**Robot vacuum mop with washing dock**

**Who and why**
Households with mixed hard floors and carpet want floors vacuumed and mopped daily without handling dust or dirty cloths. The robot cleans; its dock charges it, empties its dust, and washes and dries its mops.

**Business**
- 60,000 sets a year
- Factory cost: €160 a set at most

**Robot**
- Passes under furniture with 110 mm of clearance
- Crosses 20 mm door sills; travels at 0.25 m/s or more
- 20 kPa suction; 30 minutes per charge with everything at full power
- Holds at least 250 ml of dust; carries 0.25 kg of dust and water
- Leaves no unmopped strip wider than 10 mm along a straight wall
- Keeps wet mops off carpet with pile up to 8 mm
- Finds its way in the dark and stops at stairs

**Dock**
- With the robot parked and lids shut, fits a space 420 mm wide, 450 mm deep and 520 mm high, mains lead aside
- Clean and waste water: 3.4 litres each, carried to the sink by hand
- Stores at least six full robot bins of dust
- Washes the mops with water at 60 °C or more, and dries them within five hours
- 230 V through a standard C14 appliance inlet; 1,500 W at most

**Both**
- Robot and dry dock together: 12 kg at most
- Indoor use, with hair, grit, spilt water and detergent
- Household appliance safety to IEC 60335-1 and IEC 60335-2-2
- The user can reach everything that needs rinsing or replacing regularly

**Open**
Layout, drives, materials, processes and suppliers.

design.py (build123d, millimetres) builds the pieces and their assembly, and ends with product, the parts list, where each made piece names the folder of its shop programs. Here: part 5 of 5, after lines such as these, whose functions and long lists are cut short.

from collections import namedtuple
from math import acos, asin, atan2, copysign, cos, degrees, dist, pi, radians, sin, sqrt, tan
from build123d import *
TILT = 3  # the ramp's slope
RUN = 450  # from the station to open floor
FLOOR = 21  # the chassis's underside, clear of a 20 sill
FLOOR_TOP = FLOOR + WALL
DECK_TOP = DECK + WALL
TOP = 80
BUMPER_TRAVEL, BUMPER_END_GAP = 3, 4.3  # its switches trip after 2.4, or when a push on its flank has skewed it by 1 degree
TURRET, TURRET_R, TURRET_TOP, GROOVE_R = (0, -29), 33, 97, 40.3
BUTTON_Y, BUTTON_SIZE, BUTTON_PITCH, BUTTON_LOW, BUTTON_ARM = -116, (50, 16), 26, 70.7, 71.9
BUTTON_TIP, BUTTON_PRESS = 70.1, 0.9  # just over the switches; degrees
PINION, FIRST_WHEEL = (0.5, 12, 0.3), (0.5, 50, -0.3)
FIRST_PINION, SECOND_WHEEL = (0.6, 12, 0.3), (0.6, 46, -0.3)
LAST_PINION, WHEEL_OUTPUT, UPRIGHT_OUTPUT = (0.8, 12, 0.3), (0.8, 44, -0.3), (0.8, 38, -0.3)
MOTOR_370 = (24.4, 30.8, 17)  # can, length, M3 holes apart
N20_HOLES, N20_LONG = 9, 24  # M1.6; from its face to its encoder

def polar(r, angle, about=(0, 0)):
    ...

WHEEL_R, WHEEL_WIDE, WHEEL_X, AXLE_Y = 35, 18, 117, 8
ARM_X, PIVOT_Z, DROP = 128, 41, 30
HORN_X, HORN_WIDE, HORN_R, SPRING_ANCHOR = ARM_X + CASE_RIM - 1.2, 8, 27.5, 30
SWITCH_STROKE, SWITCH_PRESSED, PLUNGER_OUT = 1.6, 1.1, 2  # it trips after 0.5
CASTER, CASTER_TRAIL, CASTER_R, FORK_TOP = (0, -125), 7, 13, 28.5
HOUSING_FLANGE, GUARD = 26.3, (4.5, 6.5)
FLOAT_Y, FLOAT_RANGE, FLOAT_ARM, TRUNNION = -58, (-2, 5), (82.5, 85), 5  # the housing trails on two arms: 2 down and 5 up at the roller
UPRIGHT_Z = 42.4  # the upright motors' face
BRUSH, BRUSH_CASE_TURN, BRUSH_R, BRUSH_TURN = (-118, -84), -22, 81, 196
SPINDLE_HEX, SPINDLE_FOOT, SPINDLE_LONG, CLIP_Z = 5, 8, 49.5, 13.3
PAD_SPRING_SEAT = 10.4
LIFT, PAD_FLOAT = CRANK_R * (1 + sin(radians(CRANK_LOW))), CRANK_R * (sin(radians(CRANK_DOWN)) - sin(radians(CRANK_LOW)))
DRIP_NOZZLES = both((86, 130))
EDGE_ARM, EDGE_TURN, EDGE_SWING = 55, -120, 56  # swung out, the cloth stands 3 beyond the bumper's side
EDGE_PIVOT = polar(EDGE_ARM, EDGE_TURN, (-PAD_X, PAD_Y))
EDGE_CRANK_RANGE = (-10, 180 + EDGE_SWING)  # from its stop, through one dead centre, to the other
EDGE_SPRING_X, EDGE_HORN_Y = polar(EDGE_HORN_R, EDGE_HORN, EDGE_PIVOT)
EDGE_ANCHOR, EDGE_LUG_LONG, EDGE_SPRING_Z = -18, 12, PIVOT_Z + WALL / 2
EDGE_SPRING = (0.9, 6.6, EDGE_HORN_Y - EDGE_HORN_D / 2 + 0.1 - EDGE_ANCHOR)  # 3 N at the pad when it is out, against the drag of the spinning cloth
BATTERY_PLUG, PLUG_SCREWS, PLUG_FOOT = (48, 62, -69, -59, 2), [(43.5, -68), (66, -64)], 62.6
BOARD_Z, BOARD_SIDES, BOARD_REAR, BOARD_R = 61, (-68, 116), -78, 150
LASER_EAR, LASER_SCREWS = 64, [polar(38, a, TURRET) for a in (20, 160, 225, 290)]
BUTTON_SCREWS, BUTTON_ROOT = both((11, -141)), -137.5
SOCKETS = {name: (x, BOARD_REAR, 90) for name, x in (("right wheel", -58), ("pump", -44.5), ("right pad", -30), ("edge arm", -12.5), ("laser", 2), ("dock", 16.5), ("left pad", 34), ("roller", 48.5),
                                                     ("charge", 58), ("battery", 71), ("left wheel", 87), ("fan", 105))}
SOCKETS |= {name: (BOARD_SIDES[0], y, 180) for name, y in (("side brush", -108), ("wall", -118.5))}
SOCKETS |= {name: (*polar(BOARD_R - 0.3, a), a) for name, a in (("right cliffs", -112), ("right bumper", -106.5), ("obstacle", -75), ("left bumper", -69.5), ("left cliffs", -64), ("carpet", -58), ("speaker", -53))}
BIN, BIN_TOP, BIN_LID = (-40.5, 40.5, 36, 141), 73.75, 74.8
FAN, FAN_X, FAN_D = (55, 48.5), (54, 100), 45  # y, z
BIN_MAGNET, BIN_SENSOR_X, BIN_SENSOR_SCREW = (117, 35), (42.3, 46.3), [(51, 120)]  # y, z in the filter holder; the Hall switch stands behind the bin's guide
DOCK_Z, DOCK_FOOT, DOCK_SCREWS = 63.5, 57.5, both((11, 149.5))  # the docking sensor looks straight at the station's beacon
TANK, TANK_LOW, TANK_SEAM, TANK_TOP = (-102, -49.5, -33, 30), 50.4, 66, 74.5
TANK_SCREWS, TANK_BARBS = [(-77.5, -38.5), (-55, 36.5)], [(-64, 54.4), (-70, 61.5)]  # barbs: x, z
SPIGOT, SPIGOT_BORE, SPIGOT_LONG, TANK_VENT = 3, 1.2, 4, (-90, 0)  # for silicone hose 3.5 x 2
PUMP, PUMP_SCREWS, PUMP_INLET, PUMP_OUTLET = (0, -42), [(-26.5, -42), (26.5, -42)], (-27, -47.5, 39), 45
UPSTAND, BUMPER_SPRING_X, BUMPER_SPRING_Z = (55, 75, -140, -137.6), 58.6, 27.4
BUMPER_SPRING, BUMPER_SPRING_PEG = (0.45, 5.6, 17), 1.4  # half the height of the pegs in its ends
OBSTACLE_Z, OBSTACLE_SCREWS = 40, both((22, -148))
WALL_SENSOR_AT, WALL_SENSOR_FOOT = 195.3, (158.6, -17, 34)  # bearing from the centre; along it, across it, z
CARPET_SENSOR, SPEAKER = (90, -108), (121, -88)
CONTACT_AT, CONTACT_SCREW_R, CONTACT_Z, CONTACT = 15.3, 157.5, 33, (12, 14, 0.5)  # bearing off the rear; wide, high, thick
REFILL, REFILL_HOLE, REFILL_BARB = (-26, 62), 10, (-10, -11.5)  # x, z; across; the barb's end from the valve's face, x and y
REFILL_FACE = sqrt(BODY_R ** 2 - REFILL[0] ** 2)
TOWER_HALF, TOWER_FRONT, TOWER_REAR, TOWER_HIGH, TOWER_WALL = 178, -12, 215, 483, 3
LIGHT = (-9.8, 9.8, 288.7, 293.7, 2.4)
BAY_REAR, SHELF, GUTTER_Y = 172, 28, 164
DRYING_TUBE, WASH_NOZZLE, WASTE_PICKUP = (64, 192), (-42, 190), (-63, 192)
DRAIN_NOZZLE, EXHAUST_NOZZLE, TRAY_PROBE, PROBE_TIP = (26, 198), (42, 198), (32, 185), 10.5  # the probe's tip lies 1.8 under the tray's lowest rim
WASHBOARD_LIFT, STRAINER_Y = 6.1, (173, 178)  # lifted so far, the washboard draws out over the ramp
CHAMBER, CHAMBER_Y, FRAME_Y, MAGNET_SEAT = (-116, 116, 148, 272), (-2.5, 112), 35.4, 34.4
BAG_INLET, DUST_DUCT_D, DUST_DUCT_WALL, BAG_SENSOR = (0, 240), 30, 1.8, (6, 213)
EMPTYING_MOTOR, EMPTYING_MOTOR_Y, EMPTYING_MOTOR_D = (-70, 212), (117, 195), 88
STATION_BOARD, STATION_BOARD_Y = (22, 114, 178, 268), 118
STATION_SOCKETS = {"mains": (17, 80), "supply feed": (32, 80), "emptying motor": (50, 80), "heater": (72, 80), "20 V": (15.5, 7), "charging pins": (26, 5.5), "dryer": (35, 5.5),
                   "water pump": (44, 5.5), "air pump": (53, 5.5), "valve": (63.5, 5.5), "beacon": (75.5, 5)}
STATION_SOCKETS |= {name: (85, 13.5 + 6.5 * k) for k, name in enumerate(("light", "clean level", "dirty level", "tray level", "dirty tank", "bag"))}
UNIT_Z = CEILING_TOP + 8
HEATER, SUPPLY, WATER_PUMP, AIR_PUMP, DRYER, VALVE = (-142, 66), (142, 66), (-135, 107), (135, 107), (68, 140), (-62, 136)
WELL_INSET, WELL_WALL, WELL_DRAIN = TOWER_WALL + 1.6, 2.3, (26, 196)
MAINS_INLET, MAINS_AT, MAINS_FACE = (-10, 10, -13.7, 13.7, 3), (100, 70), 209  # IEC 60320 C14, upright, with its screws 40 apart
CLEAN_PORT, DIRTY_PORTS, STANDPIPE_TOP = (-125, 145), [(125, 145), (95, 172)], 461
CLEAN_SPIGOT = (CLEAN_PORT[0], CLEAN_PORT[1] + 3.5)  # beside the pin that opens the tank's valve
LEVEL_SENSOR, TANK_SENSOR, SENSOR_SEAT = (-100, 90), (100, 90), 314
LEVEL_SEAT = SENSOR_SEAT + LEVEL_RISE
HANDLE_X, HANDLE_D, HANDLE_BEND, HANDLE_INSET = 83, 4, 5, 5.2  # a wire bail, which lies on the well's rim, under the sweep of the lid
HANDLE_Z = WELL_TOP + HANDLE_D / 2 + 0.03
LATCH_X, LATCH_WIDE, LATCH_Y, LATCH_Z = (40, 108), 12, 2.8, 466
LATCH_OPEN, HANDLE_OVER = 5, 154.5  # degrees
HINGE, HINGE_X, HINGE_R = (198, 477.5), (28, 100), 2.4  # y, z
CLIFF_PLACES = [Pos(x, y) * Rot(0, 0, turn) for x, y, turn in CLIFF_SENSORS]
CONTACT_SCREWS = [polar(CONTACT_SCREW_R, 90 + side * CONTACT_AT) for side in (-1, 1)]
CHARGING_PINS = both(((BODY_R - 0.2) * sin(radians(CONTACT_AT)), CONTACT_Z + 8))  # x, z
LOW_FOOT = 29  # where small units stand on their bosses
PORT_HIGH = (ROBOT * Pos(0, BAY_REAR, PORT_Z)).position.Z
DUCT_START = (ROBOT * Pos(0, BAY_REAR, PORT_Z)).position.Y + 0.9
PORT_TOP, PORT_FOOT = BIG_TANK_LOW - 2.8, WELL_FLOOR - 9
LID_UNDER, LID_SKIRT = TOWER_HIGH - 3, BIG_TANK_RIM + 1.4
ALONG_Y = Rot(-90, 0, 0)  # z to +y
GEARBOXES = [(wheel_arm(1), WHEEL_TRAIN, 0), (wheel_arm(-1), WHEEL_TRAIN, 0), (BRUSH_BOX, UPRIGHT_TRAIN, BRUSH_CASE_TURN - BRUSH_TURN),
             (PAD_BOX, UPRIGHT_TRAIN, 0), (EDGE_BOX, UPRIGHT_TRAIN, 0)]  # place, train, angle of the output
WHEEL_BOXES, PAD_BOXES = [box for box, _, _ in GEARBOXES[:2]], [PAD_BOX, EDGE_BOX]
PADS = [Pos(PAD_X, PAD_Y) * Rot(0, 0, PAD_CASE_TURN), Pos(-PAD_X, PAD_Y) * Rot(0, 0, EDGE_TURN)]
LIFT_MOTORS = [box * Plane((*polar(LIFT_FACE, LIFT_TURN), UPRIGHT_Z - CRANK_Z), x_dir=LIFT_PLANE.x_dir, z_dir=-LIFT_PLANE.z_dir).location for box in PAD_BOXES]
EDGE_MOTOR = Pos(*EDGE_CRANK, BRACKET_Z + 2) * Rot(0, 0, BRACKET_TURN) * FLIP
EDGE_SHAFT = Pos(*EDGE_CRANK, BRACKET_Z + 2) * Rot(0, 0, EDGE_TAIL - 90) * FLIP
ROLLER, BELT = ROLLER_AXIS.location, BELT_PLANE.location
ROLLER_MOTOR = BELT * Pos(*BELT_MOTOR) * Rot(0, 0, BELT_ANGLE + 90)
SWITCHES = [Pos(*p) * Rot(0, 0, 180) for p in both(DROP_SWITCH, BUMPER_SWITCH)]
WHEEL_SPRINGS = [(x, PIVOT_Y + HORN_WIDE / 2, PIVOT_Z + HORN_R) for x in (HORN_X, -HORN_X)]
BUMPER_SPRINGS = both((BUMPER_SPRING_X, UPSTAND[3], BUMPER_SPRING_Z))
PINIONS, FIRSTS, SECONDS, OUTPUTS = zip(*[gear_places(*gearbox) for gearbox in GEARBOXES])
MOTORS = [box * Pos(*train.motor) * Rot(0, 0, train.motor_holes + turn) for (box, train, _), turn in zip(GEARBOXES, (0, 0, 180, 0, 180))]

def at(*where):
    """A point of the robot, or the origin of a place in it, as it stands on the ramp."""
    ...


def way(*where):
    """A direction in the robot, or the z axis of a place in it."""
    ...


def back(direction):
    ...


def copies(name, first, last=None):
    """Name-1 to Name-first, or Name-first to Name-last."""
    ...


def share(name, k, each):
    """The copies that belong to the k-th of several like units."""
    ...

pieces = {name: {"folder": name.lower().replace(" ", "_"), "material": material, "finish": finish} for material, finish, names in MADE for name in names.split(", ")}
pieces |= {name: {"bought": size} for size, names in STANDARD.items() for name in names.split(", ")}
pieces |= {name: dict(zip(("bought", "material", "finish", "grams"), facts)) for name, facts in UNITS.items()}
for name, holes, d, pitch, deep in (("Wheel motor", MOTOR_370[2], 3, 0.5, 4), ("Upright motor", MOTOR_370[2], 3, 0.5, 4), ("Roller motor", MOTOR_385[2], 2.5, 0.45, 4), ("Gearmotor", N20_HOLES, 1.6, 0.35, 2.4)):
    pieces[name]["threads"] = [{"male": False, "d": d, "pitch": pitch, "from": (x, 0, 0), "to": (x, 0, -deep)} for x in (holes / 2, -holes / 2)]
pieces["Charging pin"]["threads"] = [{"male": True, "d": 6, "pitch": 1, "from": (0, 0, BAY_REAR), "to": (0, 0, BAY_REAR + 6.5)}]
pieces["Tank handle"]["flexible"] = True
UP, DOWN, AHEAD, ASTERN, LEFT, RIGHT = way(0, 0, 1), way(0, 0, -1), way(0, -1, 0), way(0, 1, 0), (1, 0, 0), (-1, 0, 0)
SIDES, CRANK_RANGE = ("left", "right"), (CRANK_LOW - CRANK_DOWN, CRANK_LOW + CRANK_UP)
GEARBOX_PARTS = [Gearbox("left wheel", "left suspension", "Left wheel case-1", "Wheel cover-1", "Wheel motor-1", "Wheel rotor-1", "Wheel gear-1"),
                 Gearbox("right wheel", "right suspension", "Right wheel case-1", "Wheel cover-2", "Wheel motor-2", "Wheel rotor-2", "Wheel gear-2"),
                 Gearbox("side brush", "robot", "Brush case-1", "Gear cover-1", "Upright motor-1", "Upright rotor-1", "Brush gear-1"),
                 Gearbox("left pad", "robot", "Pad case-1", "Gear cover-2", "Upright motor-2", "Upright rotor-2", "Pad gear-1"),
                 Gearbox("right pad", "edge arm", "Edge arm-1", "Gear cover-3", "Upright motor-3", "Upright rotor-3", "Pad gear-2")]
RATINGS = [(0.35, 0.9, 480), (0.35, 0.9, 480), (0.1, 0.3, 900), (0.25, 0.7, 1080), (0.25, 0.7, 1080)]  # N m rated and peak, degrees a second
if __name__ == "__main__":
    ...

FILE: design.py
    bodies = {"station": [], "robot": [
        "Chassis-1", "Upper shell-1", "Top lid-1", "Turret cap-1", "Laser base-1", "Button strip-1", "Battery-1", "Battery cover-1", "Left hood-1", "Right hood-1", "Pivot pin-2", "Pivot clip-2",
        "Motor bracket-1", "Gearmotor-3", "Edge spring-1", "Inlet bellows-1", "Inlet frame-1", "Filter holder-1", "Dock sensor-1", "Rear window-1",
        "Inlet gasket-1", "Dust bin-1", "Bin lid-1", "Inlet flap-1", "Emptying flap-1", "Filter-1", "Fan boot-1", "Fan-1", "Muffler-1", "Emptying duct-1", "Duct gasket-1", "Water tank-1", "Water tank top-1",
        "Dosing pump-1", "Refill valve-1", "Main board-1", "Obstacle sensor-1", "Wall sensor-1", "Carpet sensor-1", "Bin sensor-1", "Bin magnet-1", "Speaker-1", "Bin gasket-1", "Tank vent-1", "Battery plug-1", *share("Gearmotor screw", 3, 2),
        *[copy for name, count in {"Shell screw": 6, "Lid magnet": 8, "Turret screw": 4, "Laser screw": 4, "Button screw": 2, "Cover screw": 4, "Mounting screw": 5, "Hood screw": 6, "Wheel spring": 2,
                                   "Bumper spring": 2, "Microswitch": 4, "Switch screw": 8, "Bracket screw": 2, "Housing screw": 4, "Trunnion cap": 2, "Dock screw": 2,
                                   "Duct screw": 2, "Tank screw": 2, "Board screw": 2, "Cliff sensor": 4, "Sensor screw": 13, "Charge contact": 2, "Contact screw": 2, "Plug screw": 2}.items() for copy in copies(name, count)]]}
    joints, joins, couples, drives, followers, stops, springs, limbs = [], [], [], [], [], [], [], []

    def joint(name, kind, on, parts, where, axis, **more):
        """A joint, and the body of the same name that it moves."""
        bodies[name] = list(parts)
        joints.append({"name": name, "type": kind, "on": on, "moves": name, "at": where, "axis": axis, **more})

    def drive(name, fixed, moving, rated, peak, speed):
        drives.append({"joint": name, "by": (fixed, moving), "rated": rated, "peak": peak, "speed": speed, "brake": False})

    def join(how, base, *others):
        joins.extend((other, base, how) for other in others)

    def spring(copy, body, start, other_body, end):
        springs.append({"copy": copy, "from": (body, start), "to": (other_body, end)})

    fall = (at(0, AXLE_Y, WHEEL_R)[2] - WHEEL_R - 0.05) / RUN
    joints.append({"name": "travel", "type": "turn-slide", "on": "station", "moves": "robot", "at": at(0, AXLE_Y, WHEEL_R), "axis": (0, -sqrt(1 - fall ** 2), -fall), "about": RIGHT,
                   "range": {"slide": (0, RUN), "turn": (0, TILT)}, "loose": True})
    joint("bumper", "slide", "robot", ["Bumper-1", "Bumper strip-1", "Front window-1", "Side window-1", *copies("Strip screw", 6)], at(0, UPSTAND[2], FLOOR), ASTERN, range=(0, BUMPER_TRAVEL))
    stops += [{"joint": "bumper", "at": end, "between": ("Bumper strip-1", "Chassis-1")} for end in (0, BUMPER_TRAVEL)]
    joint("edge crank", "hinge", "robot", ["Gearmotor shaft-3", "Lift crank-3"], at(EDGE_SHAFT), UP, range=EDGE_CRANK_RANGE)
    stops.append({"joint": "edge crank", "at": EDGE_CRANK_RANGE[0], "between": ("Lift crank-3", "Chassis-1")})
    drive("edge crank", "Gearmotor-3", "Gearmotor shaft-3", 0.08, 0.2, 300)
    joint("edge arm", "hinge", "robot", [], at(*EDGE_PIVOT, FLOOR_TOP), UP, range=(0, EDGE_SWING))
    followers.append({"joint": "edge arm", "between": ("Edge arm-1", "Lift crank-3"), "toward": 1})
    spring("Edge spring-1", "robot", at(EDGE_SPRING_X, EDGE_ANCHOR, EDGE_SPRING_Z), "edge arm", at(EDGE_SPRING_X, EDGE_ANCHOR + EDGE_SPRING[2], EDGE_SPRING_Z))
    joint("roller float", "hinge", "robot", ["Roller housing-1", "Belt case-1", "Belt cover-1", "Roller motor-1", "Belt-1", "Drive bearing outer-1", "Idle bearing outer-1", "Bearing cap-1", "Roller guard-1", "Roller lip-1",
                                             *copies("Belt case screw", 2), *copies("Belt cover screw", 2), *copies("Roller motor screw", 2)],
          at(0, FLOAT_Y, HOUSING_FLANGE), LEFT, range=FLOAT_RANGE, holds_by="load", lifted=True)
    stops += [{"joint": "roller float", "at": end, "between": ("Roller housing-1", other)} for end, other in zip(FLOAT_RANGE, ("Chassis-1", "Upper shell-1"))]
    for k, side in enumerate(SIDES, 1):
        arm, case, hood = f"{side} suspension", GEARBOX_PARTS[k - 1].case, f"{side.title()} hood-1"
        joint(arm, "hinge", "robot", [], at(WHEEL_BOXES[k - 1]), RIGHT, range=(0, DROP), lifted=True)
        stops += [{"joint": arm, "at": end, "between": (case, hood)} for end in (0, DROP)]
        x, y, z = WHEEL_SPRINGS[k - 1]
        spring(f"Wheel spring-{k}", arm, at(x, y, z), "robot", at(x, SPRING_ANCHOR, z))
        x, y, z = BUMPER_SPRINGS[k - 1]
        spring(f"Bumper spring-{k}", "bumper", at(x, y, z), "robot", at(x, y + BUMPER_SPRING[2], z))
        for name, n, presser in ((f"{side} drop switch", k, case), (f"{side} bumper switch", k + 2, "Bumper strip-1")):
            joint(name, "slide", "robot", [f"Switch plunger-{n}"], at(SWITCHES[n - 1] * Pos(0, 0, 2.9)), AHEAD, range=(-SWITCH_STROKE, 0))
            followers.append({"joint": name, "between": (f"Switch plunger-{n}", presser), "toward": 1})
    for k, (g, (box, train, _), rating) in enumerate(zip(GEARBOX_PARTS, GEARBOXES, RATINGS), 1):
        pinion, first, second, axis = f"Motor pinion-{k}", f"First gear-{k}", f"Second gear-{k}", LEFT if k < 3 else UP
        bodies[g.carrier] += [g.case, g.cover, g.motor, f"Inner bush-{k}", f"Outer bush-{k}", *share("Gear pin", k, 2), *share("Motor screw", k, 2), *share("Gearbox screw", k, 3)]
        joint(g.joint, "hinge", g.carrier, [g.output], at(OUTPUTS[k - 1]), axis)
        driven, wheel = g.joint, g.output
        for stage, parts, place, ratio in (("second gear", [second], SECONDS, train.gear[1] / LAST_PINION[1]), ("first gear", [first], FIRSTS, SECOND_WHEEL[1] / FIRST_PINION[1]),
                                           ("rotor", [pinion, g.rotor], PINIONS, FIRST_WHEEL[1] / PINION[1])):
            joint(f"{g.joint} {stage}", "hinge", g.carrier, parts, at(place[k - 1]), axis)
            couples.append({"follows": f"{g.joint} {stage}", "drive": driven, "ratio": -ratio, "between": (parts[0], wheel)})
            driven, wheel = f"{g.joint} {stage}", parts[0]
        drive(g.joint, g.motor, g.rotor, *rating)
        join("press", g.case, f"Inner bush-{k}", *share("Gear pin", k, 2))
        join("press", g.cover, f"Outer bush-{k}")
        join("press", g.rotor, pinion)
    bodies["side brush"] += ["Side brush-1", "Hub screw-3", *copies("Bristle tuft", 2)]
    for k, side in enumerate(SIDES, 1):
        bodies[f"{side} wheel"] += [f"Wheel-{k}", f"Tyre-{k}", f"Hub screw-{k}"]
        join("overmould", f"Wheel-{k}", f"Tyre-{k}")
        carrier, lift, crank, centre = GEARBOX_PARTS[k + 2].carrier, f"{side} pad lift", f"{side} lift crank", PADS[k - 1]
        bodies[carrier] += [f"Gearmotor-{k}", *share("Gearmotor screw", k, 2)]
        bodies[f"{side} pad"].append(f"Pad spring-{k}")
        joint(crank, "hinge", carrier, [f"Gearmotor shaft-{k}", f"Lift crank-{k}"], at(LIFT_MOTORS[k - 1]), way(LIFT_MOTORS[k - 1]), range=CRANK_RANGE, lifted=True)
        stops += [{"joint": crank, "at": end, "between": (f"Lift crank-{k}", GEARBOX_PARTS[k + 2].case)} for end in CRANK_RANGE]
        drive(crank, f"Gearmotor-{k}", f"Gearmotor shaft-{k}", 0.08, 0.2, 300)
        joint(lift, "slide", f"{side} pad", [f"{name}-{k}" for name in ("Spindle", "Spindle clip", "Lift flange", "Flange screw", "Pad disc", "Pad magnet", "Pad cloth")], at(centre * Pos(0, 0, UPRIGHT_Z)), UP,
              range=(-PAD_FLOAT, LIFT), lifted=True)
        followers.append({"joint": lift, "between": (f"Lift flange-{k}", f"Lift crank-{k}"), "toward": -1})
        spring(f"Pad spring-{k}", lift, at(centre * Pos(0, 0, CLIP_Z + 0.6)), f"{side} pad", at(centre * Pos(0, 0, UPRIGHT_Z - PAD_SPRING_SEAT)))
        join("press", f"Gearmotor shaft-{k}", f"Lift crank-{k}")
        join("glue", f"Pad disc-{k}", f"Pad magnet-{k}")
        join("magnet", f"Spindle-{k}", f"Pad magnet-{k}")
        join("glue", f"Pad disc-{k}", f"Pad cloth-{k}")  # self-adhesive hook tape
    joint("roller", "hinge", "roller float", ["Roller tube-1", "Roller sleeve-1", "Drive plug-1", "Idle plug-1", "Roller pulley-1", "Drive bearing inner-1", "Idle bearing inner-1"], at(ROLLER), LEFT)
    joint("roller rotor", "hinge", "roller float", ["Roller rotor-1", "Motor pulley-1"], at(ROLLER_MOTOR), LEFT)
    couples.append({"follows": "roller rotor", "drive": "roller", "between": ("Motor pulley-1", "Roller pulley-1"), "belt": "Belt-1"})
    drive("roller", "Roller motor-1", "Roller rotor-1", 0.06, 0.2, 6000)
    joint("laser", "hinge", "robot", ["Laser head-1"], at(*TURRET, DECK_TOP), UP)
    drive("laser", "Laser base-1", "Laser head-1", 0.004, 0.012, 1800)
    joint("caster swivel", "hinge", "robot", ["Caster fork-1", "Caster axle-1", "Pivot pin-1", "Pivot clip-1"], at(*CASTER, FORK_TOP), UP)
    joint("caster roller", "hinge", "caster swivel", ["Caster roller-1"], at(CASTER[0], CASTER[1] + CASTER_TRAIL, CASTER_R), LEFT)
    for k, (kind, side) in enumerate((("Clean", -1), ("Dirty", 1)), 1):
        lid, latch = f"{kind.lower()} lid", f"{kind.lower()} latches"
        x0, x1 = sorted((side * (LATCH_X[0] - LATCH_WIDE), side * (LATCH_X[1] + LATCH_WIDE)))
        limbs.append({"name": latch, "of": f"{kind} lid-1", "box": [(x0, LATCH_Y - 3, LATCH_Z - 10), (x1, LATCH_Y + 2, LID_UNDER - 0.2)], "at": (0, LATCH_Y - 1, LID_UNDER - 0.2), "axis": RIGHT, "range": (0, LATCH_OPEN)})
        joint(f"{kind.lower()} handle", "hinge", "station", [f"Tank handle-{k}"], (side * HANDLE_X, 0, HANDLE_Z), (0, -side, 0), range=(0, HANDLE_OVER), holds_by="hand")
        joint(lid, "hinge", "station", [f"{kind} lid-1", f"Lid gasket-{k}", *share("Hinge pin", k, 2)], (0, *HINGE), RIGHT, range=(0, 91), after={latch: LATCH_OPEN}, holds_by=(f"{kind} lid-1", f"{kind} tank-1"))
        join("press", f"{kind} lid-1", *share("Hinge pin", k, 2))
        join("glue", f"{kind} lid-1", f"Lid gasket-{k}")
        join("weld", f"{kind} tank-1", *(["Tank valve-1"], ["Float valve-1", "Waste valve-1"])[k - 1])
        join("rests", "Tank well-1", f"{kind} tank-1")

    for how, base, others in (
            ("glue", "Base-1", copies("Foot", 4)), ("rests", "Base-1", ["Wash tray-1"]), ("rests", "Wash tray-1", ["Washboard-1"]), ("press", "Dirty tank-1", ["Tank magnet-1"]),
            ("press", "Base-1", ["Ramp-1"]),  # a push fit that only locates it: the floor keeps its pegs in
            ("glue", "Bay liner-1", ["Port gasket-1", "Beacon-1", "Drying tube-1", "Refill nozzle-1", "Tray probe-1"]),
            ("weld", "Left dust duct-1", ["Right dust duct-1"]), ("glue", "Bag chamber-1", ["Left dust duct-1", "Right dust duct-1", "Bag sensor-1", *copies("Panel magnet", 4)]),
            ("press", "Bag chamber-1", ["Dust bag-1", "Motor filter-1"]),  # the collar's rubber lip goes over the spigot, and the foam between the ribs
            ("glue", "Bag door-1", ["Door gasket-1"]), ("press", "Emptying motor-1", copies("Motor ring", 2)),  # shut in and squeezed between the chamber and the screwed cup
            ("glue", "Tower shell-1", ["Light guide-1"]), ("glue", "Light guide-1", ["Status light-1"]), ("glue", "Tank well-1", [*copies("Port ring", 3), "Level sensor-1", "Tank sensor-1", "Well seal-1"]),
            ("glue", "Front panel-1", copies("Panel magnet", 5, 8)), ("glue", "Upper shell-1", [*copies("Lid magnet", 4), "Refill valve-1", "Rear window-1"]), ("glue", "Top lid-1", copies("Lid magnet", 5, 8)),
            ("glue", "Bumper-1", ["Front window-1", "Side window-1"]), ("press", "Caster fork-1", ["Caster axle-1", "Pivot pin-1"]), ("press", "Chassis-1", ["Pivot pin-2"]),
            ("glue", "Side brush-1", copies("Bristle tuft", 2)), ("press", "Gearmotor shaft-3", ["Lift crank-3"]), ("press", "Roller rotor-1", ["Motor pulley-1"]),
            ("press", "Belt case-1", ["Drive bearing outer-1"]), ("press", "Roller pulley-1", ["Drive bearing inner-1"]), ("press", "Bearing cap-1", ["Idle bearing outer-1"]),
            ("press", "Idle plug-1", ["Idle bearing inner-1"]), ("press", "Roller tube-1", ["Roller sleeve-1"]), ("glue", "Roller tube-1", ["Drive plug-1", "Idle plug-1"]),
            ("snap", "Roller housing-1", ["Roller guard-1"]), ("glue", "Roller guard-1", ["Roller lip-1"]),
            ("glue", "Inlet frame-1", ["Inlet gasket-1", "Inlet bellows-1"]),  # the bellows' other end is bonded to the roller housing, which bends it
            ("snap", "Dust bin-1", ["Bin lid-1"]), ("glue", "Bin lid-1", ["Bin gasket-1"]), ("glue", "Filter holder-1", ["Bin magnet-1"]), ("rests", "Chassis-1", ["Dust bin-1"]),
            ("press", "Dust bin-1", ["Filter holder-1"]), ("press", "Filter holder-1", ["Filter-1"]),  # push fits; in the robot the fan's boot holds the holder on its flange
            ("glue", "Dust bin-1", ["Inlet flap-1", "Emptying flap-1"]),  # along the top edge only; the air bends each flap open
            ("press", "Fan-1", ["Fan boot-1"]), ("clamp", "Chassis-1", ["Fan boot-1"]),  # between the ribs of chassis and upper shell
            ("glue", "Chassis-1", ["Muffler-1"]), ("glue", "Emptying duct-1", ["Duct gasket-1"]), ("weld", "Water tank-1", ["Water tank top-1"]), ("weld", "Water tank top-1", ["Tank vent-1"])):
        join(how, base, *others)
    for name in ("Lid magnet", "Panel magnet"):
        for k in range(1, 5):
            join("magnet", f"{name}-{k}", f"{name}-{k + 4}")

    # ---- Order of assembly ----------------------------------------------------------------------------
    def put(names, direction=None, travel=30):
        return {"put": [names] if isinstance(names, str) else names, **({"from": direction, "travel": travel} if direction else {})}

    def group(name, *steps):
        return {"group": name, "steps": list(steps)}

    def gearbox_steps(k):
        g, out = GEARBOX_PARTS[k - 1], way(GEARBOXES[k - 1][0])
        return [put(g.case), put([f"Inner bush-{k}", *share("Gear pin", k, 2)], out), put([g.motor, g.rotor], back(out), 40), put(share("Motor screw", k, 2), out),
                *[put(gear, out, 40) for gear in (f"Motor pinion-{k}", f"First gear-{k}", f"Second gear-{k}", g.output)],
                group(f"{g.joint} cover", put(g.cover), put(f"Outer bush-{k}", back(out))), put(f"@{g.joint} cover", out), put(share("Gearbox screw", k, 3), out)]

    def wheel_module(k):
        side, inward = SIDES[k - 1], back(way(WHEEL_BOXES[k - 1]))
        return [group(f"{side} wheel module", *gearbox_steps(k), group(f"{side} tyred wheel", put(f"Wheel-{k}"), {"put": [f"Tyre-{k}"], "in_place": "poured"}),  # injected over the rim
                      put(f"@{side} tyred wheel", inward, 40), put(f"Hub screw-{k}", inward)), put(f"@{side} wheel module", UP, 100),
                put(f"{side.title()} hood-1", UP, 60)]

    def pad_module(k):
        side, toward = SIDES[k - 1], way(LIFT_MOTORS[k - 1])
        return [group(f"{side} pad module", *gearbox_steps(k + 3), put([f"Gearmotor-{k}", f"Gearmotor shaft-{k}"], UP), put(share("Gearmotor screw", k, 2), toward, 10), put(f"Lift crank-{k}", toward, 12),
                      group(f"{side} spindle", put(f"Spindle-{k}"), put(f"Spindle clip-{k}", back(way(PADS[k - 1] * Rot(0, 90, 0))), 10), put(f"Pad spring-{k}", UP, 50)),
                      put(f"@{side} spindle", DOWN, 60), put(f"Lift flange-{k}", UP), put(f"Flange screw-{k}", UP)), put(f"@{side} pad module", UP, 80)]

    def pad_disc(k):
        return [group(f"pad {k}", put(f"Pad disc-{k}"), put(f"Pad magnet-{k}", DOWN, 10), put(f"Pad cloth-{k}", DOWN, 10)), put(f"@pad {k}", DOWN)]

    def water_tank(k, kind, outward, *fittings):
        return [group(f"{kind} tank", put(f"{kind} tank-1"), *fittings, put(f"Tank handle-{k}", Z),
                      group(f"{kind} lid", put(f"{kind} lid-1"), put(f"Lid gasket-{k}", back(Z), 30)), put(f"@{kind} lid", Z, 40),
                      put(f"Hinge pin-{2 * k - 1}", back(outward), 20), put(f"Hinge pin-{2 * k}", outward, 20)), put(f"@{kind} tank", Z, 185)]

    Y, Z = (0, 1, 0), (0, 0, 1)
    robot = group(
        "robot", put("Chassis-1"),
        group("caster", put("Caster fork-1"), put("Pivot pin-1", DOWN, 40), put("Caster roller-1", DOWN), put("Caster axle-1", LEFT)), put("@caster", DOWN, 50), put("Pivot clip-1", RIGHT, 10),
        put([*copies("Cliff sensor", 4), "Obstacle sensor-1", "Wall sensor-1", "Carpet sensor-1", "Bin sensor-1", "Speaker-1", "Dosing pump-1"], UP, 60), put("Battery plug-1", UP), put([*copies("Sensor screw", 13), *copies("Plug screw", 2)], UP, 50),
        put("Pivot pin-2", DOWN), *pad_module(2), put("Pivot clip-2", RIGHT, 8), put("Edge spring-1", UP, 40),
        *wheel_module(1), *wheel_module(2), put(copies("Hood screw", 6), UP, 40),
        *[put([f"Microswitch-{k}", f"Switch plunger-{k}"], UP, 60) for k in range(1, 5)], put(copies("Switch screw", 8), UP, 50), put(copies("Wheel spring", 2), UP),
        group("roller unit", put("Roller housing-1"), put("Inlet bellows-1", ASTERN, 20), put("Inlet frame-1", ASTERN, 10), put("Inlet gasket-1", ASTERN, 10),
              group("belt drive", put("Belt case-1"), put(["Drive bearing outer-1", "Drive bearing inner-1"], LEFT), put(["Roller motor-1", "Roller rotor-1"], RIGHT), put(copies("Roller motor screw", 2), LEFT),
                    put(["Motor pulley-1", "Roller pulley-1"], LEFT), {"put": ["Belt-1"], "in_place": "wound"}, put("Belt cover-1", LEFT), put(copies("Belt cover screw", 2), LEFT)),
              put("@belt drive", LEFT, 60), put(copies("Belt case screw", 2), LEFT)), put("@roller unit", UP, 80), put(copies("Trunnion cap", 2), UP, 50), put(copies("Housing screw", 4), UP, 50),
        group("side brush drive", *gearbox_steps(3)), put("@side brush drive", UP, 70), *pad_module(1), put(copies("Mounting screw", 5), DOWN),
        group("arm motor", put("Motor bracket-1"), put(["Gearmotor-3", "Gearmotor shaft-3"], UP), put(share("Gearmotor screw", 3, 2), DOWN, 10), put("Lift crank-3", DOWN, 12)),
        put("@arm motor", UP, 60), put(copies("Bracket screw", 2), UP, 40),
        group("fan", put("Fan-1"), put("Fan boot-1", RIGHT, 40)), put(["@fan"], UP, 60), put("Muffler-1", UP, 60),
        group("duct", put("Emptying duct-1"), put("Duct gasket-1", AHEAD, 10)), put("@duct", UP, 50), put(copies("Charge contact", 2), UP), put([*copies("Duct screw", 2), *copies("Contact screw", 2)], UP, 40),
        put("Dock sensor-1", UP), put(copies("Dock screw", 2), UP),
        group("water tank", put("Water tank-1"), put("Water tank top-1", UP, 10), put("Tank vent-1", UP, 10)), put("@water tank", UP, 40), put(copies("Tank screw", 2), UP),
        group("bumper", put("Bumper-1"), put("Front window-1", ASTERN, 20), put("Side window-1", LEFT, 20)), put("@bumper", UP, 70), put("Bumper strip-1", DOWN), put(copies("Strip screw", 6), DOWN),
        put(copies("Bumper spring", 2), UP, 60), put("Main board-1", UP), put(copies("Board screw", 2), UP),
        group("upper shell", put("Upper shell-1"), put(["Laser base-1", "Laser head-1"], DOWN, 60), put("Button strip-1", DOWN), put([*copies("Laser screw", 4), *copies("Button screw", 2)], DOWN),
              put("Turret cap-1", UP), put([*copies("Turret screw", 4), *copies("Lid magnet", 4)], UP), put(["Refill valve-1", "Rear window-1"], AHEAD, 8)), put("@upper shell", UP, 70), put(copies("Shell screw", 6), DOWN, 60),
        put("Battery-1", DOWN, 50), put("Battery cover-1", DOWN), put(copies("Cover screw", 4), DOWN),
        group("roller", put("Roller tube-1"), put("Roller sleeve-1", LEFT, 170), put("Drive plug-1", LEFT), put("Idle plug-1", RIGHT),
              group("bearing cap", put("Bearing cap-1"), put(["Idle bearing outer-1", "Idle bearing inner-1"], LEFT, 10)), put("@bearing cap", RIGHT)),
        {"put": ["@roller"], "path": [(-5.2, 0, 0), tuple(50 * v for v in DOWN)]}, group("guard", put("Roller guard-1"), put("Roller lip-1", DOWN, 10)), put("@guard", DOWN),
        group("side brush", put("Side brush-1"), *[put(f"Bristle tuft-{k + 1}", way(*polar(1, BRUSH_TURN + 90 * k), 0), 10) for k in range(2)]), put("@side brush", DOWN), put("Hub screw-3", DOWN),
        *pad_disc(1), *pad_disc(2),
        group("bin", put("Dust bin-1"), put("Inlet flap-1", ASTERN, 10), put("Emptying flap-1", ASTERN, 10),
              group("filter", put("Filter holder-1"), put("Bin magnet-1", LEFT, 10), put("Filter-1", RIGHT, 15)), put("@filter", LEFT),
              group("bin lid", put("Bin lid-1"), put("Bin gasket-1", DOWN, 20)), put("@bin lid", UP)), put("@bin", UP, 70),
        group("top lid", put("Top lid-1"), put(copies("Lid magnet", 5, 8), DOWN, 10)), put("@top lid", UP))
    order = [
        put("Base-1"), put(copies("Foot", 4), back(Z), 10), put("Wash tray-1", Z),
        group("liner", put("Bay liner-1"), put(["Port gasket-1", "Refill nozzle-1", *copies("Charging pin", 2)], AHEAD), put(["Beacon-1", *copies("Pin nut", 2)], ASTERN), put("Tray probe-1", Z)), put("@liner", Z, 60), put(copies("Liner screw", 6), back(Z)),
        group("chamber", put("Bag chamber-1"), put(copies("Panel magnet", 4), back(Y), 10), group("emptying motor", put("Emptying motor-1"), put("Motor ring-1", back(Y)), put("Motor ring-2", Y)),
              put("@emptying motor", Y), put("Motor cup-1", Y, 100), put(["Station board-1", "Bag sensor-1"], Y), put([*copies("Cup screw", 4), *copies("Station board screw", 4)], Y)),
        put(["Water heater-1", "Power supply-1", "Water pump-1", "Air pump-1", "Water valve-1"], Z), put("Drying tube-1", Z, 120), put("Dryer-1", Z), put(copies("Unit screw", 12), Z, 120),
        put("@chamber", Z, 140), put(copies("Frame screw", 2), back(Y), 50),
        group("dust duct", put("Left dust duct-1"), put("Right dust duct-1", RIGHT, 10)), put("@dust duct", Y, 110),
        group("tower", put("Tower shell-1"), put("Light guide-1", Y, 20), put("Status light-1", Y, 20),
              group("well", put("Tank well-1"), put(copies("Port ring", 3), Z, 175), put(["Level sensor-1", "Tank sensor-1"], back(Z), 30), {"put": ["Well seal-1"], "in_place": "wound"}), put("@well", Z, 195), put(copies("Well screw", 2), back(Z))),
        put("@tower", back(Y), 250), put(copies("Tower screw", 4), back(Y), 50),
        group("rear cover", put("Rear cover-1"), put("Mains inlet-1", Y), put(copies("Inlet screw", 2), Y)), put("@rear cover", Y, 80), put(copies("Rear screw", 4), Y), put("Ramp-1", back(Z), 20),
        put("Motor filter-1", back(Y), 120), put("Dust bag-1", back(Y), 120), group("door", put("Bag door-1"), put("Door gasket-1", Y, 15)), put("@door", back(Y)),
        group("panel", put("Front panel-1"), put(copies("Panel magnet", 5, 8), Y, 10)), put("@panel", back(Y), 60),
        *water_tank(1, "Clean", RIGHT, put("Tank valve-1", Z, 175)), *water_tank(2, "Dirty", LEFT, put(["Float valve-1", "Waste valve-1"], Z), put("Tank magnet-1", back(Z), 10)),
        {"put": ["Washboard-1"], "path": [(0, 0, WASHBOARD_LIFT), (0, -RUN, 0)]}, robot, put("@robot", AHEAD, 350)]

    # ---- Cables and hoses -----------------------------------------------------------------
    HOSE, RED, LEAD, BROWN, EARTH = "#dfe6ea rubber", "#b02020 rubber", "black rubber", "#6a4020 rubber", "#8ab020 rubber"
    PAIR, DOWNWARD = (RED, LEAD), back(Z)

    def socket(name, along=0):
        """Where a lead leaves its plug on the main board, and the way that it leaves."""
        x, y, facing = SOCKETS[name]
        mouth = polar(3.5 if name in ("battery", "fan") else 0, facing, polar(along, facing - 90, (x, y)))
        return (*mouth, BOARD_Z + 4.5), (*polar(1, facing), 0)

    def plug(name, along=0):
        x, y = STATION_SOCKETS[name]
        return (STATION_BOARD[1] - x - along, STATION_BOARD_Y + 7.6, STATION_BOARD[2] + y), Y

    def end(place, x, y, z, outward):
        return tuple((place * Pos(x, y, z)).position), tuple(Plane(place).z_dir * outward)

    def terminal(motor):
        return end(motor * ALONG_Y, 0, MOTOR_370[1] + 0.7, 9, 1)

    def encoder(gearmotor, turn):
        return end(gearmotor * Rot(0, 0, turn) * Rot(0, 90, 0), N20_LONG + 0.6, 0, 5 if turn % 180 else 6, 1)

    def barb(unit_at, x, high):
        return (unit_at[0] + x, unit_at[1], UNIT_Z + high), Z

    def course(start, between, finish):
        """The points of a cable, each with the way that it runs there."""
        points = [Vector(p) for p in (start[0], *between, finish[0])]
        chords = [(b - a) / (b - a).length ** 2 for a, b in zip(points, points[1:])]
        ways = [Vector(start[1]), *[a + b for a, b in zip(chords, chords[1:])], -Vector(finish[1])]
        return [(tuple(p), tuple(w.normalized())) for p, w in zip(points, ways)]

    def laid(d, colour, through):
        """One hose or sheathed cable, or a pair of leads side by side."""
        if colour != PAIR:
            return [{"d": d, "finish": colour, "through": through}]
        before = Vector(through[0][2])
        across, leads = before.cross(Vector(Z)).normalized() * d / 2, ([], [])
        for body, point, ahead in through:
            ahead = Vector(ahead)
            across, before = across - (before + ahead) * across.dot(ahead) / (1 + before.dot(ahead)), ahead
            for lead, side in zip(leads, (1, -1)):
                lead.append((body, tuple(Vector(point) + across * side), tuple(ahead)))
        return [{"d": d, "finish": finish, "through": lead} for finish, lead in zip(PAIR, leads)]

    def in_station(d, colour, *points):
        return laid(d, colour, [("station", p, w) for p, w in course(*points)])

    def in_robot(d, colour, start, between, finish, carrier="robot", carried=1):
        """Its last points move with the carrier."""
        points = course(start, between, finish)
        return laid(d, colour, [(carrier if k >= len(points) - carried else "robot", at(*p), way(*w)) for k, (p, w) in enumerate(points)])

    # Robot rails: battery 14.4 V, 10 A peak (4S2P pack with its protection, VH plug); 5 V 1.5 A from a TPS5430, which pack or dock feeds; 3.3 V 0.6 A from an AMS1117;
    #   20 V 2 A from the station's pins, through the rear contacts and a BQ24650 that charges by itself, even a flat pack. The start button or the dock wakes the 5 V rail; the controller switches it off.
    #   Each wheel motor: a DRV8870 limited to 1 A, which also brakes it; its Hall encoder and drop switch share its 6-pin plug.
    #   Lift and edge arm motors: a DRV8870 each, pulsed to 12 V and limited to 0.33 A; their Hall encoders stop them short of the stops, on which they find their zero at low current.
    #   Roller, side brush and pad motors (held to 1.5 A by their PTCs): a MOSFET, diode and current shunt each. The 5 V pump: a MOSFET and diode.
    #   Fan: 5.6 A from the battery to its own driver, with speed and tacho lines (VH plug). Laser and obstacle sensors: 5 V and a serial line each to the Linux module.
    #   Docking sensor: 3.3 V, two receiver inputs and an emitter output; it homes on the station's beacon, and calls through it for emptying, washing, refilling and drying.
    #   Cliff, wall and carpet sensors: analogue inputs. Bumper switches: inputs. Speaker: a PAM8302.
    #   Bin sensor: 3.3 V and an input of the Linux module, on the docking sensor's plug; fan and brushes run only while bin and filter holder are in.
    #   The start button, or either drop switch, makes the controller stop every drive; a household robot has no other stop button.
    # Station rails: 230 V through a 10 A ceramic fuse to the supply and two 16 A relays, which run the emptying motor (3.9 A) or the earthed heater (5.2 A), never both;
    #   20 V 4.5 A from the supply, by a MOSFET each, to the charging pins (with a current shunt), dryer, pumps and both valve coils;
    #   5 V 0.3 A from a TPS5430 for controller, relays, beacon, light, and the inputs: clean level, vacuum switch, tray probe, dirty tank and bag.
    #   No water flows unless the dirty tank is in and the tray's probe is dry, and the emptying motor runs only with a bag.
    # Encoder, data and thermistor cores run with each pair of supply leads
    # Water: clean tank, pump, heater and valve; then 68 C to the washboard's gutter, or 55 ml cold and by time to the robot's tank, which it has first run dry.
    #   Waste rises 0.46 m from the sump at 4.5 kPa. Hose ends are stretched over their spigots and tied, and harnesses are tied to bosses; the ties are left out
    cables = [
        *in_robot(3.5, HOSE, ((TANK_BARBS[0][0], TANK[2] - SPIGOT_LONG, TANK_BARBS[0][1]), (0, -1, 0)),  # tank to pump
                  [(-62.1, -43.7, 53.7), (-57.6, -48, 52), (-51.8, -49.7, 49.7), (-45.8, -49.1, 47.1), (-39.8, -47.4, 43.6)],
                  (PUMP_INLET, RIGHT)),
        *in_robot(3.5, HOSE, ((REFILL[0] + REFILL_BARB[0], REFILL_FACE + REFILL_BARB[1], REFILL[1]), RIGHT),  # refill valve to tank, with a loop that lets the shell be lifted
                  [(-56.5, 142.5, 63), (-74, 126, 66), (-56.5, 94, 73), (-48, 32.5, 58.5), (-37.5, -13.5, 54), (-30.5, -41.5, 55.5), (-50, -58, 60)],
                  ((TANK_BARBS[1][0], TANK[2] - SPIGOT_LONG, TANK_BARBS[1][1]), (0, -1, 0))),
        *in_robot(3.5, HOSE, ((PUMP[0] - 18, PUMP[1], PUMP_OUTLET), Z),  # pump to right pad
                  [(-19, -39, 53.5), (-21, -32.5, 58), (-23.5, -25.5, 59), (-27.5, -17.5, 58), (-38, 5, 65), (-41.5, 21, 57), (-49, 33.5, 46), (-50.5, 56, 41), (-62, 109.5, 51.5), (-69, 117.5, 51.5)],
                  ((*DRIP_NOZZLES[1], FLOOR_TOP + 8), Z)),
        *in_robot(3.5, HOSE, ((PUMP[0] - 10, PUMP[1], PUMP_OUTLET), Z),  # pump to left pad
                  [(-7.5, -39.5, 54), (-2, -34.5, 58.5), (4, -29.5, 59), (20, -17.5, 51.5), (44, 33.5, 64.5), (46.5, 59, 72), (62, 86, 72.5), (71, 98.5, 70.5)],
                  ((*DRIP_NOZZLES[0], FLOOR_TOP + 8), Z)),
        *in_robot(2, PAIR, socket("battery"), [(107, -44.5, 72.5)], ((BATTERY_PLUG[0] + 7, BATTERY_PLUG[3] - 0.2, PLUG_FOOT - 1), Y)),  # battery
        *in_robot(1.8, PAIR, socket("fan"), [(105, -23, 69.5), (102.5, -7, 70.5)], ((FAN_X[1] - 1, FAN[0] - 12, FAN[1] + 12), (0, -1, 0.4))),  # fan
        *in_robot(1.6, RED, socket("charge", 1.25),  # charging plus
                  [(47.5, -37, 64.5), (43.5, 17, 49), (43.5, 55.5, 28.5), (44, 93, 42.5)],
                  ((CONTACT_SCREWS[0][0] + 5, CONTACT_SCREWS[0][1] - 4, CONTACT_Z + 0.3), (1, -1, 0))),
        *in_robot(1.6, LEAD, socket("charge", -1.25),  # charging minus
                  [(20, -68, 56.5), (5, -47.5, 57), (-7.5, -26.5, 54.5), (-33, 4, 64), (-47.5, 67.5, 61.5), (-49.5, 92.5, 54.5)],
                  ((CONTACT_SCREWS[1][0] - 5, CONTACT_SCREWS[1][1] - 4, CONTACT_Z + 0.3), (-1, -1, 0))),
        *in_robot(1, PAIR, socket("laser"),  # laser, with a loop that lets it be plugged in under the lifted shell
                  [(8.5, -23.5, 51), (6, -16, 57), (-5, -21, 59), (-17, -66, 60.5)],
                  ((-6, TURRET[1] - 30, LASER_EAR + 3), (0, -1, 0))),
        *in_robot(1.2, PAIR, socket("left wheel", -2), [], end(MOTORS[0], 0, 9, -36.4, -1), "left suspension"),  # left wheel
        *in_robot(1.2, PAIR, socket("right wheel", 2), [(-69, -60.5, 57)], end(MOTORS[1], 0, 9, -36.4, -1), "right suspension"),  # right wheel
        *in_robot(1.2, PAIR, socket("roller"), [(48.5, -56.5, 65.5)], end(ROLLER_MOTOR, 0, 7.5, -39.2, -1), "roller float"),  # roller motor
        *in_robot(1, PAIR, socket("right pad", -4),  # right pad motor, over the arm's pivot
                  [(-40, -13.5, 67.5), (-45.5, 25.5, 73.5), (-69.5, 49, 63), (-91.5, 50.5, 66), (-71.5, 45, 73)],
                  terminal(MOTORS[4]), "edge arm", 2),
        *in_robot(0.9, PAIR, socket("right pad", 2),  # right lift motor, likewise
                  [(-47.5, -47.5, 58), (-64, -37, 50.5), (-91.5, -10.5, 48.5), (-90.5, 31, 49.5), (-91.5, 50.5, 55)],
                  encoder(LIFT_MOTORS[1], 180), "edge arm", 1),
        *in_robot(0.9, PAIR, socket("edge arm"), [(-31.5, -35, 66.5), (-28.5, 11.5, 69)], encoder(EDGE_MOTOR, 90)),  # edge arm motor
        *in_robot(1, PAIR, socket("side brush"), [(-73.5, -105.5, 69.5), (-71.5, -101, 73.5), (-65.5, -95.5, 73.5), (-71.5, -81, 73.5)], terminal(MOTORS[2])),  # side brush motor
        *in_robot(1, PAIR, socket("left pad", -4), [(23.5, -50, 60), (33.5, -15, 59), (60, 18.5, 68.5), (94.5, 78.5, 73.5)], terminal(MOTORS[3])),  # left pad motor
        *in_robot(0.9, PAIR, socket("left pad", 2), [(48, -52, 71), (69.5, 16, 72.5), (101.5, 53.5, 65)], encoder(LIFT_MOTORS[0], 0)),  # left lift motor
        *in_robot(0.9, PAIR, socket("dock"), [(24.5, -38, 55.5), (44, 21.5, 49.5), (46, 57.5, 25), (45.5, 76, 37), (45, 141, 56.5)], ((13, 157, DOCK_Z), LEFT)),  # docking sensor
        *in_robot(0.9, PAIR, socket("dock", 2.5),  # bin sensor
                  [(27, -38, 55.5), (45.5, 19, 51), (48, 55, 24.8), (46.5, 71, 30), (44.3, 82, 49), (44.3, 104, 50)],
                  ((sum(BIN_SENSOR_X) / 2, BIN_MAGNET[0], BIN_MAGNET[1] + 4), Z)),
        *in_robot(0.9, PAIR, socket("pump"), [(-16.5, -55.5, 58), (26.5, -48, 51)], ((PUMP[0] + 22, PUMP[1], 35), LEFT)),  # pump
        *in_robot(0.9, PAIR, socket("left wheel", 4), [(102.5, -37, 65), (107.5, -24, 64.5)], end(SWITCHES[0] * ALONG_Y, 0, -3, -6.5, -1)),  # left drop switch
        *in_robot(0.9, PAIR, socket("right wheel", -4), [(-103.5, -31, 65.5), (-113.5, -18.5, 66.5)], end(SWITCHES[1] * ALONG_Y, 0, -3, -6.5, -1)),  # right drop switch
        *in_robot(0.9, PAIR, socket("left bumper"), [(80, -126, 52)], end(SWITCHES[2] * ALONG_Y, 0, -3, -6.5, -1)),  # left bumper switch
        *in_robot(0.9, PAIR, socket("right bumper"), [(-77.5, -126, 52)], end(SWITCHES[3] * ALONG_Y, 0, -3, -6.5, -1)),  # right bumper switch
        *in_robot(0.9, PAIR, socket("left cliffs", 2), [(64.5, -141.5, 66)], end(CLIFF_PLACES[0], 0, 0, LOW_FOOT + 5, 1)),  # left front cliff sensor
        *in_robot(0.9, PAIR, socket("right cliffs", -2), [(-53, -146.5, 53)], end(CLIFF_PLACES[1], 0, 0, LOW_FOOT + 5, 1)),  # right front cliff sensor
        *in_robot(0.9, PAIR, socket("left cliffs", -2),  # left side cliff sensor
                  [(89.5, -135.5, 63.5), (93.5, -132.5, 63), (137.5, -70, 63.5), (144.5, -57.5, 63.5), (150, -46.5, 62.5)],
                  end(CLIFF_PLACES[2], 0, 0, LOW_FOOT + 5, 1)),
        *in_robot(0.9, PAIR, socket("right cliffs", 2),  # right side cliff sensor
                  [(-100.5, -123.5, 70.5), (-134.5, -66.5, 66), (-142.5, -54.5, 65), (-150, -42.5, 62.5)],
                  end(CLIFF_PLACES[3], 0, 0, LOW_FOOT + 5, 1)),
        *in_robot(0.9, PAIR, socket("obstacle"), [], ((27.5, -157, OBSTACLE_Z + 12), LEFT)),  # obstacle sensor
        *in_robot(0.9, PAIR, socket("wall"), [(-130.5, -80, 65), (-147, -64.5, 63.5)], end(Rot(0, 0, WALL_SENSOR_AT) * ALONG_Y, 162.5, -60, 10, 1)),  # wall sensor
        *in_robot(0.9, PAIR, socket("carpet"), [(87, -131, 61)], ((*CARPET_SENSOR, LOW_FOOT + 4), Z)),  # carpet sensor
        *in_robot(0.9, PAIR, socket("speaker"), [], ((*SPEAKER, LOW_FOOT + 6), Z)),  # speaker
        *in_station(6, HOSE, ((*WELL_DRAIN, PORT_FOOT), DOWNWARD), [], ((*DRAIN_NOZZLE, SHELF + 10), Z)),  # tank well's drain
        *in_station(10, HOSE, ((*WASTE_PICKUP, SHELF + 10), Z), [(-49, 186, 98.5), (-18, 176, 147), (26, 172, 191.5), (71.5, 171.5, 240)], ((*DIRTY_PORTS[1], PORT_FOOT), DOWNWARD)),  # sump to dirty tank
        *in_station(6, HOSE, ((*DIRTY_PORTS[0], PORT_FOOT), DOWNWARD), [], barb(AIR_PUMP, -6, 66)),  # dirty tank to air pump
        *in_station(6, HOSE, barb(AIR_PUMP, 6, 66), [(135, 140, 243), (96.5, 189, 161.5), (60.5, 175, 98)], ((*EXHAUST_NOZZLE, SHELF + 10), Z)),  # air pump's damp exhaust, to the tray
        *in_station(6, HOSE, ((*CLEAN_SPIGOT, PORT_FOOT), DOWNWARD), [], barb(WATER_PUMP, 6, 66)),  # clean tank to pump
        *in_station(6, HOSE, barb(WATER_PUMP, -6, 66), [(-154.5, 192.5, 282.5)], barb(HEATER, 6, 106)),  # pump to heater
        *in_station(6, HOSE, ((VALVE[0], VALVE[1] + 16, UNIT_Z + 8), Y), [(-62, 178, 135.5), (-57.5, 179, 87)], ((*WASH_NOZZLE, SHELF + 10), Z)),  # valve to wash nozzle
        *in_station(6, HOSE, ((VALVE[0] + 10, VALVE[1] + 16, UNIT_Z + 8), Y), [(-36.5, 200, 117.5)], (at(REFILL[0], BAY_REAR + 11, REFILL[1]), way(0, 1, 0.3))),  # valve to refill nozzle
        *in_station(6, HOSE, barb(HEATER, -6, 106), [(-144, 132.5, 278), (-140, 164, 250), (-114.5, 192, 181)], ((VALVE[0] - 10, VALVE[1] + 16, UNIT_Z + 8), Y)),  # heater to valve
        *in_station(4.5, BROWN, plug("mains"), [(96.5, 182.5, 172), (96.5, 183, 160.5)], ((MAINS_AT[0] - 2, MAINS_FACE - 22, MAINS_AT[1] + 7), (0, -0.2, 1))),  # mains
        *in_station(4, BROWN, plug("supply feed"), [(89, 142.5, 263.5), (106, 145.5, 276.5), (113.5, 141, 281.5), (141, 72, 266.5)], ((*SUPPLY, UNIT_Z + 104), Z)),  # supply feed
        *in_station(4, BROWN, plug("emptying motor"), [(-9, 162.5, 213.5), (-19, 162, 212)], ((EMPTYING_MOTOR[0] + 35, EMPTYING_MOTOR_Y[0] + 45, EMPTYING_MOTOR[1]), LEFT)),  # emptying motor
        *in_station(4, BROWN, plug("heater"), [(-22.5, 151, 263.5), (-66.5, 135.5, 265.5), (-109.5, 118.5, 257.5)], ((HEATER[0] - 6, HEATER[1] + 16, UNIT_Z + 85), Y)),  # heater
        *in_station(2.6, EARTH, ((MAINS_AT[0] + 3, MAINS_FACE - 22, MAINS_AT[1]), (1, -0.3, 0.8)),  # earth
                    [(101, 175.5, 92), (57, 173, 86.5), (4, 175, 121), (-51.5, 155, 142.5), (-61, 141, 141), (-103, 92.5, 141), (-109.5, 93, 143)],
                    ((HEATER[0] - 8, HEATER[1] + 16, UNIT_Z + 14), Y)),
        *in_station(1.8, PAIR, plug("20 V"), [(98.5, 140, 201)], ((SUPPLY[0] - 9, SUPPLY[1] + 16, UNIT_Z + 88), Y)),  # 20 V
        *in_station(1.8, RED, plug("charging pins", -1.25), [(85.5, 179.5, 156), (53, 172.5, 114.5)], (at(CHARGING_PINS[0][0], BAY_REAR + 9, CHARGING_PINS[0][1]), ASTERN)),  # charging plus
        *in_station(1.8, LEAD, plug("charging pins", 1.25), [(41, 169.5, 166), (1.5, 177, 107.5)], (at(CHARGING_PINS[1][0], BAY_REAR + 9, CHARGING_PINS[1][1]), ASTERN)),  # charging minus
        *in_station(1.4, PAIR, plug("dryer"), [(92, 150, 182.5)], ((DRYER[0] + 26, DRYER[1] + 14, UNIT_Z + 28), Z)),  # dryer
        *in_station(1.2, PAIR, plug("water pump"),  # water pump
                    [(17.5, 145.5, 180), (12.5, 145, 179), (-43.5, 145, 165), (-64, 146, 160), (-74, 146, 158.5)],
                    ((WATER_PUMP[0], WATER_PUMP[1] + 12, UNIT_Z + 14), Y)),
        *in_station(1.2, PAIR, plug("air pump"), [(72.5, 139, 177), (110, 141.5, 172)], ((AIR_PUMP[0], AIR_PUMP[1] + 12, UNIT_Z + 14), Y)),  # air pump
        *in_station(1.2, PAIR, plug("valve"), [(-38, 136.5, 157)], ((VALVE[0] + 17, VALVE[1], UNIT_Z + 13), LEFT)),  # valve
        *in_station(1, PAIR, plug("beacon"), [(7.5, 167, 148.5)], (at(16, BAY_REAR + 5, DOCK_Z), LEFT)),  # beacon
        *in_station(1, PAIR, plug("light"),  # light
                    [(19, 124.5, 260), (17, 115.5, 270), (8, 82, 286.5), (0, 44, 296.5), (0, 29, 296.5), (0, 17, 294.5), (0, 7.5, 292.5)],
                    ((0, TOWER_FRONT + TOWER_WALL + 4.3, LIGHT[2] + 2.5), Y)),
        *in_station(1, PAIR, plug("clean level"), [(-14, 131, 230.5), (-53.5, 115.5, 269), (-97, 92, 300)], ((*LEVEL_SENSOR, LEVEL_SEAT - 5), DOWNWARD)),  # clean level
        *in_station(1, PAIR, plug("dirty level"), [(104, 141.5, 193.5)], ((AIR_PUMP[0], AIR_PUMP[1] + 13.4, UNIT_Z + 45), Y)),  # vacuum switch, which trips when the float shuts
        *in_station(1, PAIR, plug("tray level"), [(32, 160, 161), (33, 176, 107)], ((*TRAY_PROBE, SHELF + 8), Z)),  # tray level
        *in_station(1, PAIR, plug("dirty tank"), [(44.5, 123, 277.5)], ((*TANK_SENSOR, SENSOR_SEAT - 5), DOWNWARD)),  # dirty tank in place
        *in_station(1, PAIR, plug("bag"), [(19.5, 135, 219.5)], ((BAG_SENSOR[0], CHAMBER_Y[1] + 5, BAG_SENSOR[1]), Y)),  # bag in place
    ]

    def driven_to(way_out):
        return {"travel.slide": way_out, "caster roller": round(degrees(way_out / CASTER_R)), **{f"{side} wheel": round(degrees(way_out / WHEEL_R)) for side in SIDES}}

    def cranks(angle):
        return {f"{side} lift crank": angle for side in SIDES}

    def cleaning(turns):
        return {"side brush": 360 * turns, "roller": 1080 * turns, "left pad": -360 * turns, "right pad": 360 * turns}

    product = {
        "name": "Robot vacuum and mop with washing station", "yearly": 60000,
        "pieces": pieces, "bodies": bodies, "joins": joins, "joints": joints, "stops": stops, "couples": couples, "followers": followers, "springs": springs, "drives": drives,
        "cables": cables, "order": order,
        "bends": [("Inlet bellows-1", "Roller housing-1")],
        "limbs": [*limbs, {"name": "button", "of": "Button strip-1", "box": [(-BUTTON_SIZE[0], BUTTON_ROOT, BUTTON_TIP - 1), (BUTTON_SIZE[0], BUTTON_Y + BUTTON_SIZE[1], TOP)],
                   "at": at(0, BUTTON_ROOT, (BUTTON_LOW + BUTTON_ARM) / 2), "axis": RIGHT, "range": (0, BUTTON_PRESS)}],
        "tools": [{"on": "Dust bin-1", "at": at(0, (BIN[2] + BIN[3]) / 2, FAN[1]), "payload_kg": 0.25}],  # dust and water
        "show": [
            {"move": {**cranks(CRANK_RANGE[1]), "laser": 360}, "seconds": 0.8},
            {"move": {**driven_to(330), "travel.turn": TILT, "laser": 1440}, "seconds": 2, "steady": True},
            {"move": {**driven_to(370), **cranks(0), **cleaning(1), "edge crank": EDGE_CRANK_RANGE[1], "laser": 1980}, "seconds": 1.2, "steady": True},
            {"move": {**driven_to(RUN), **cleaning(3), "laser": 2880}, "seconds": 2, "steady": True}],
        "spec": {"grams": 10000, "volts": 230, "watts": 1290,
                 "hot": {"Water heater-1": 70, "Dryer-1": 50},
                 "flows": [{"of": "air", "in": (0, DUCT_START + 2, PORT_HIGH), "out": (BAG_INLET[0], CHAMBER_Y[1] - 14, BAG_INLET[1]), "bore": 24}]}}
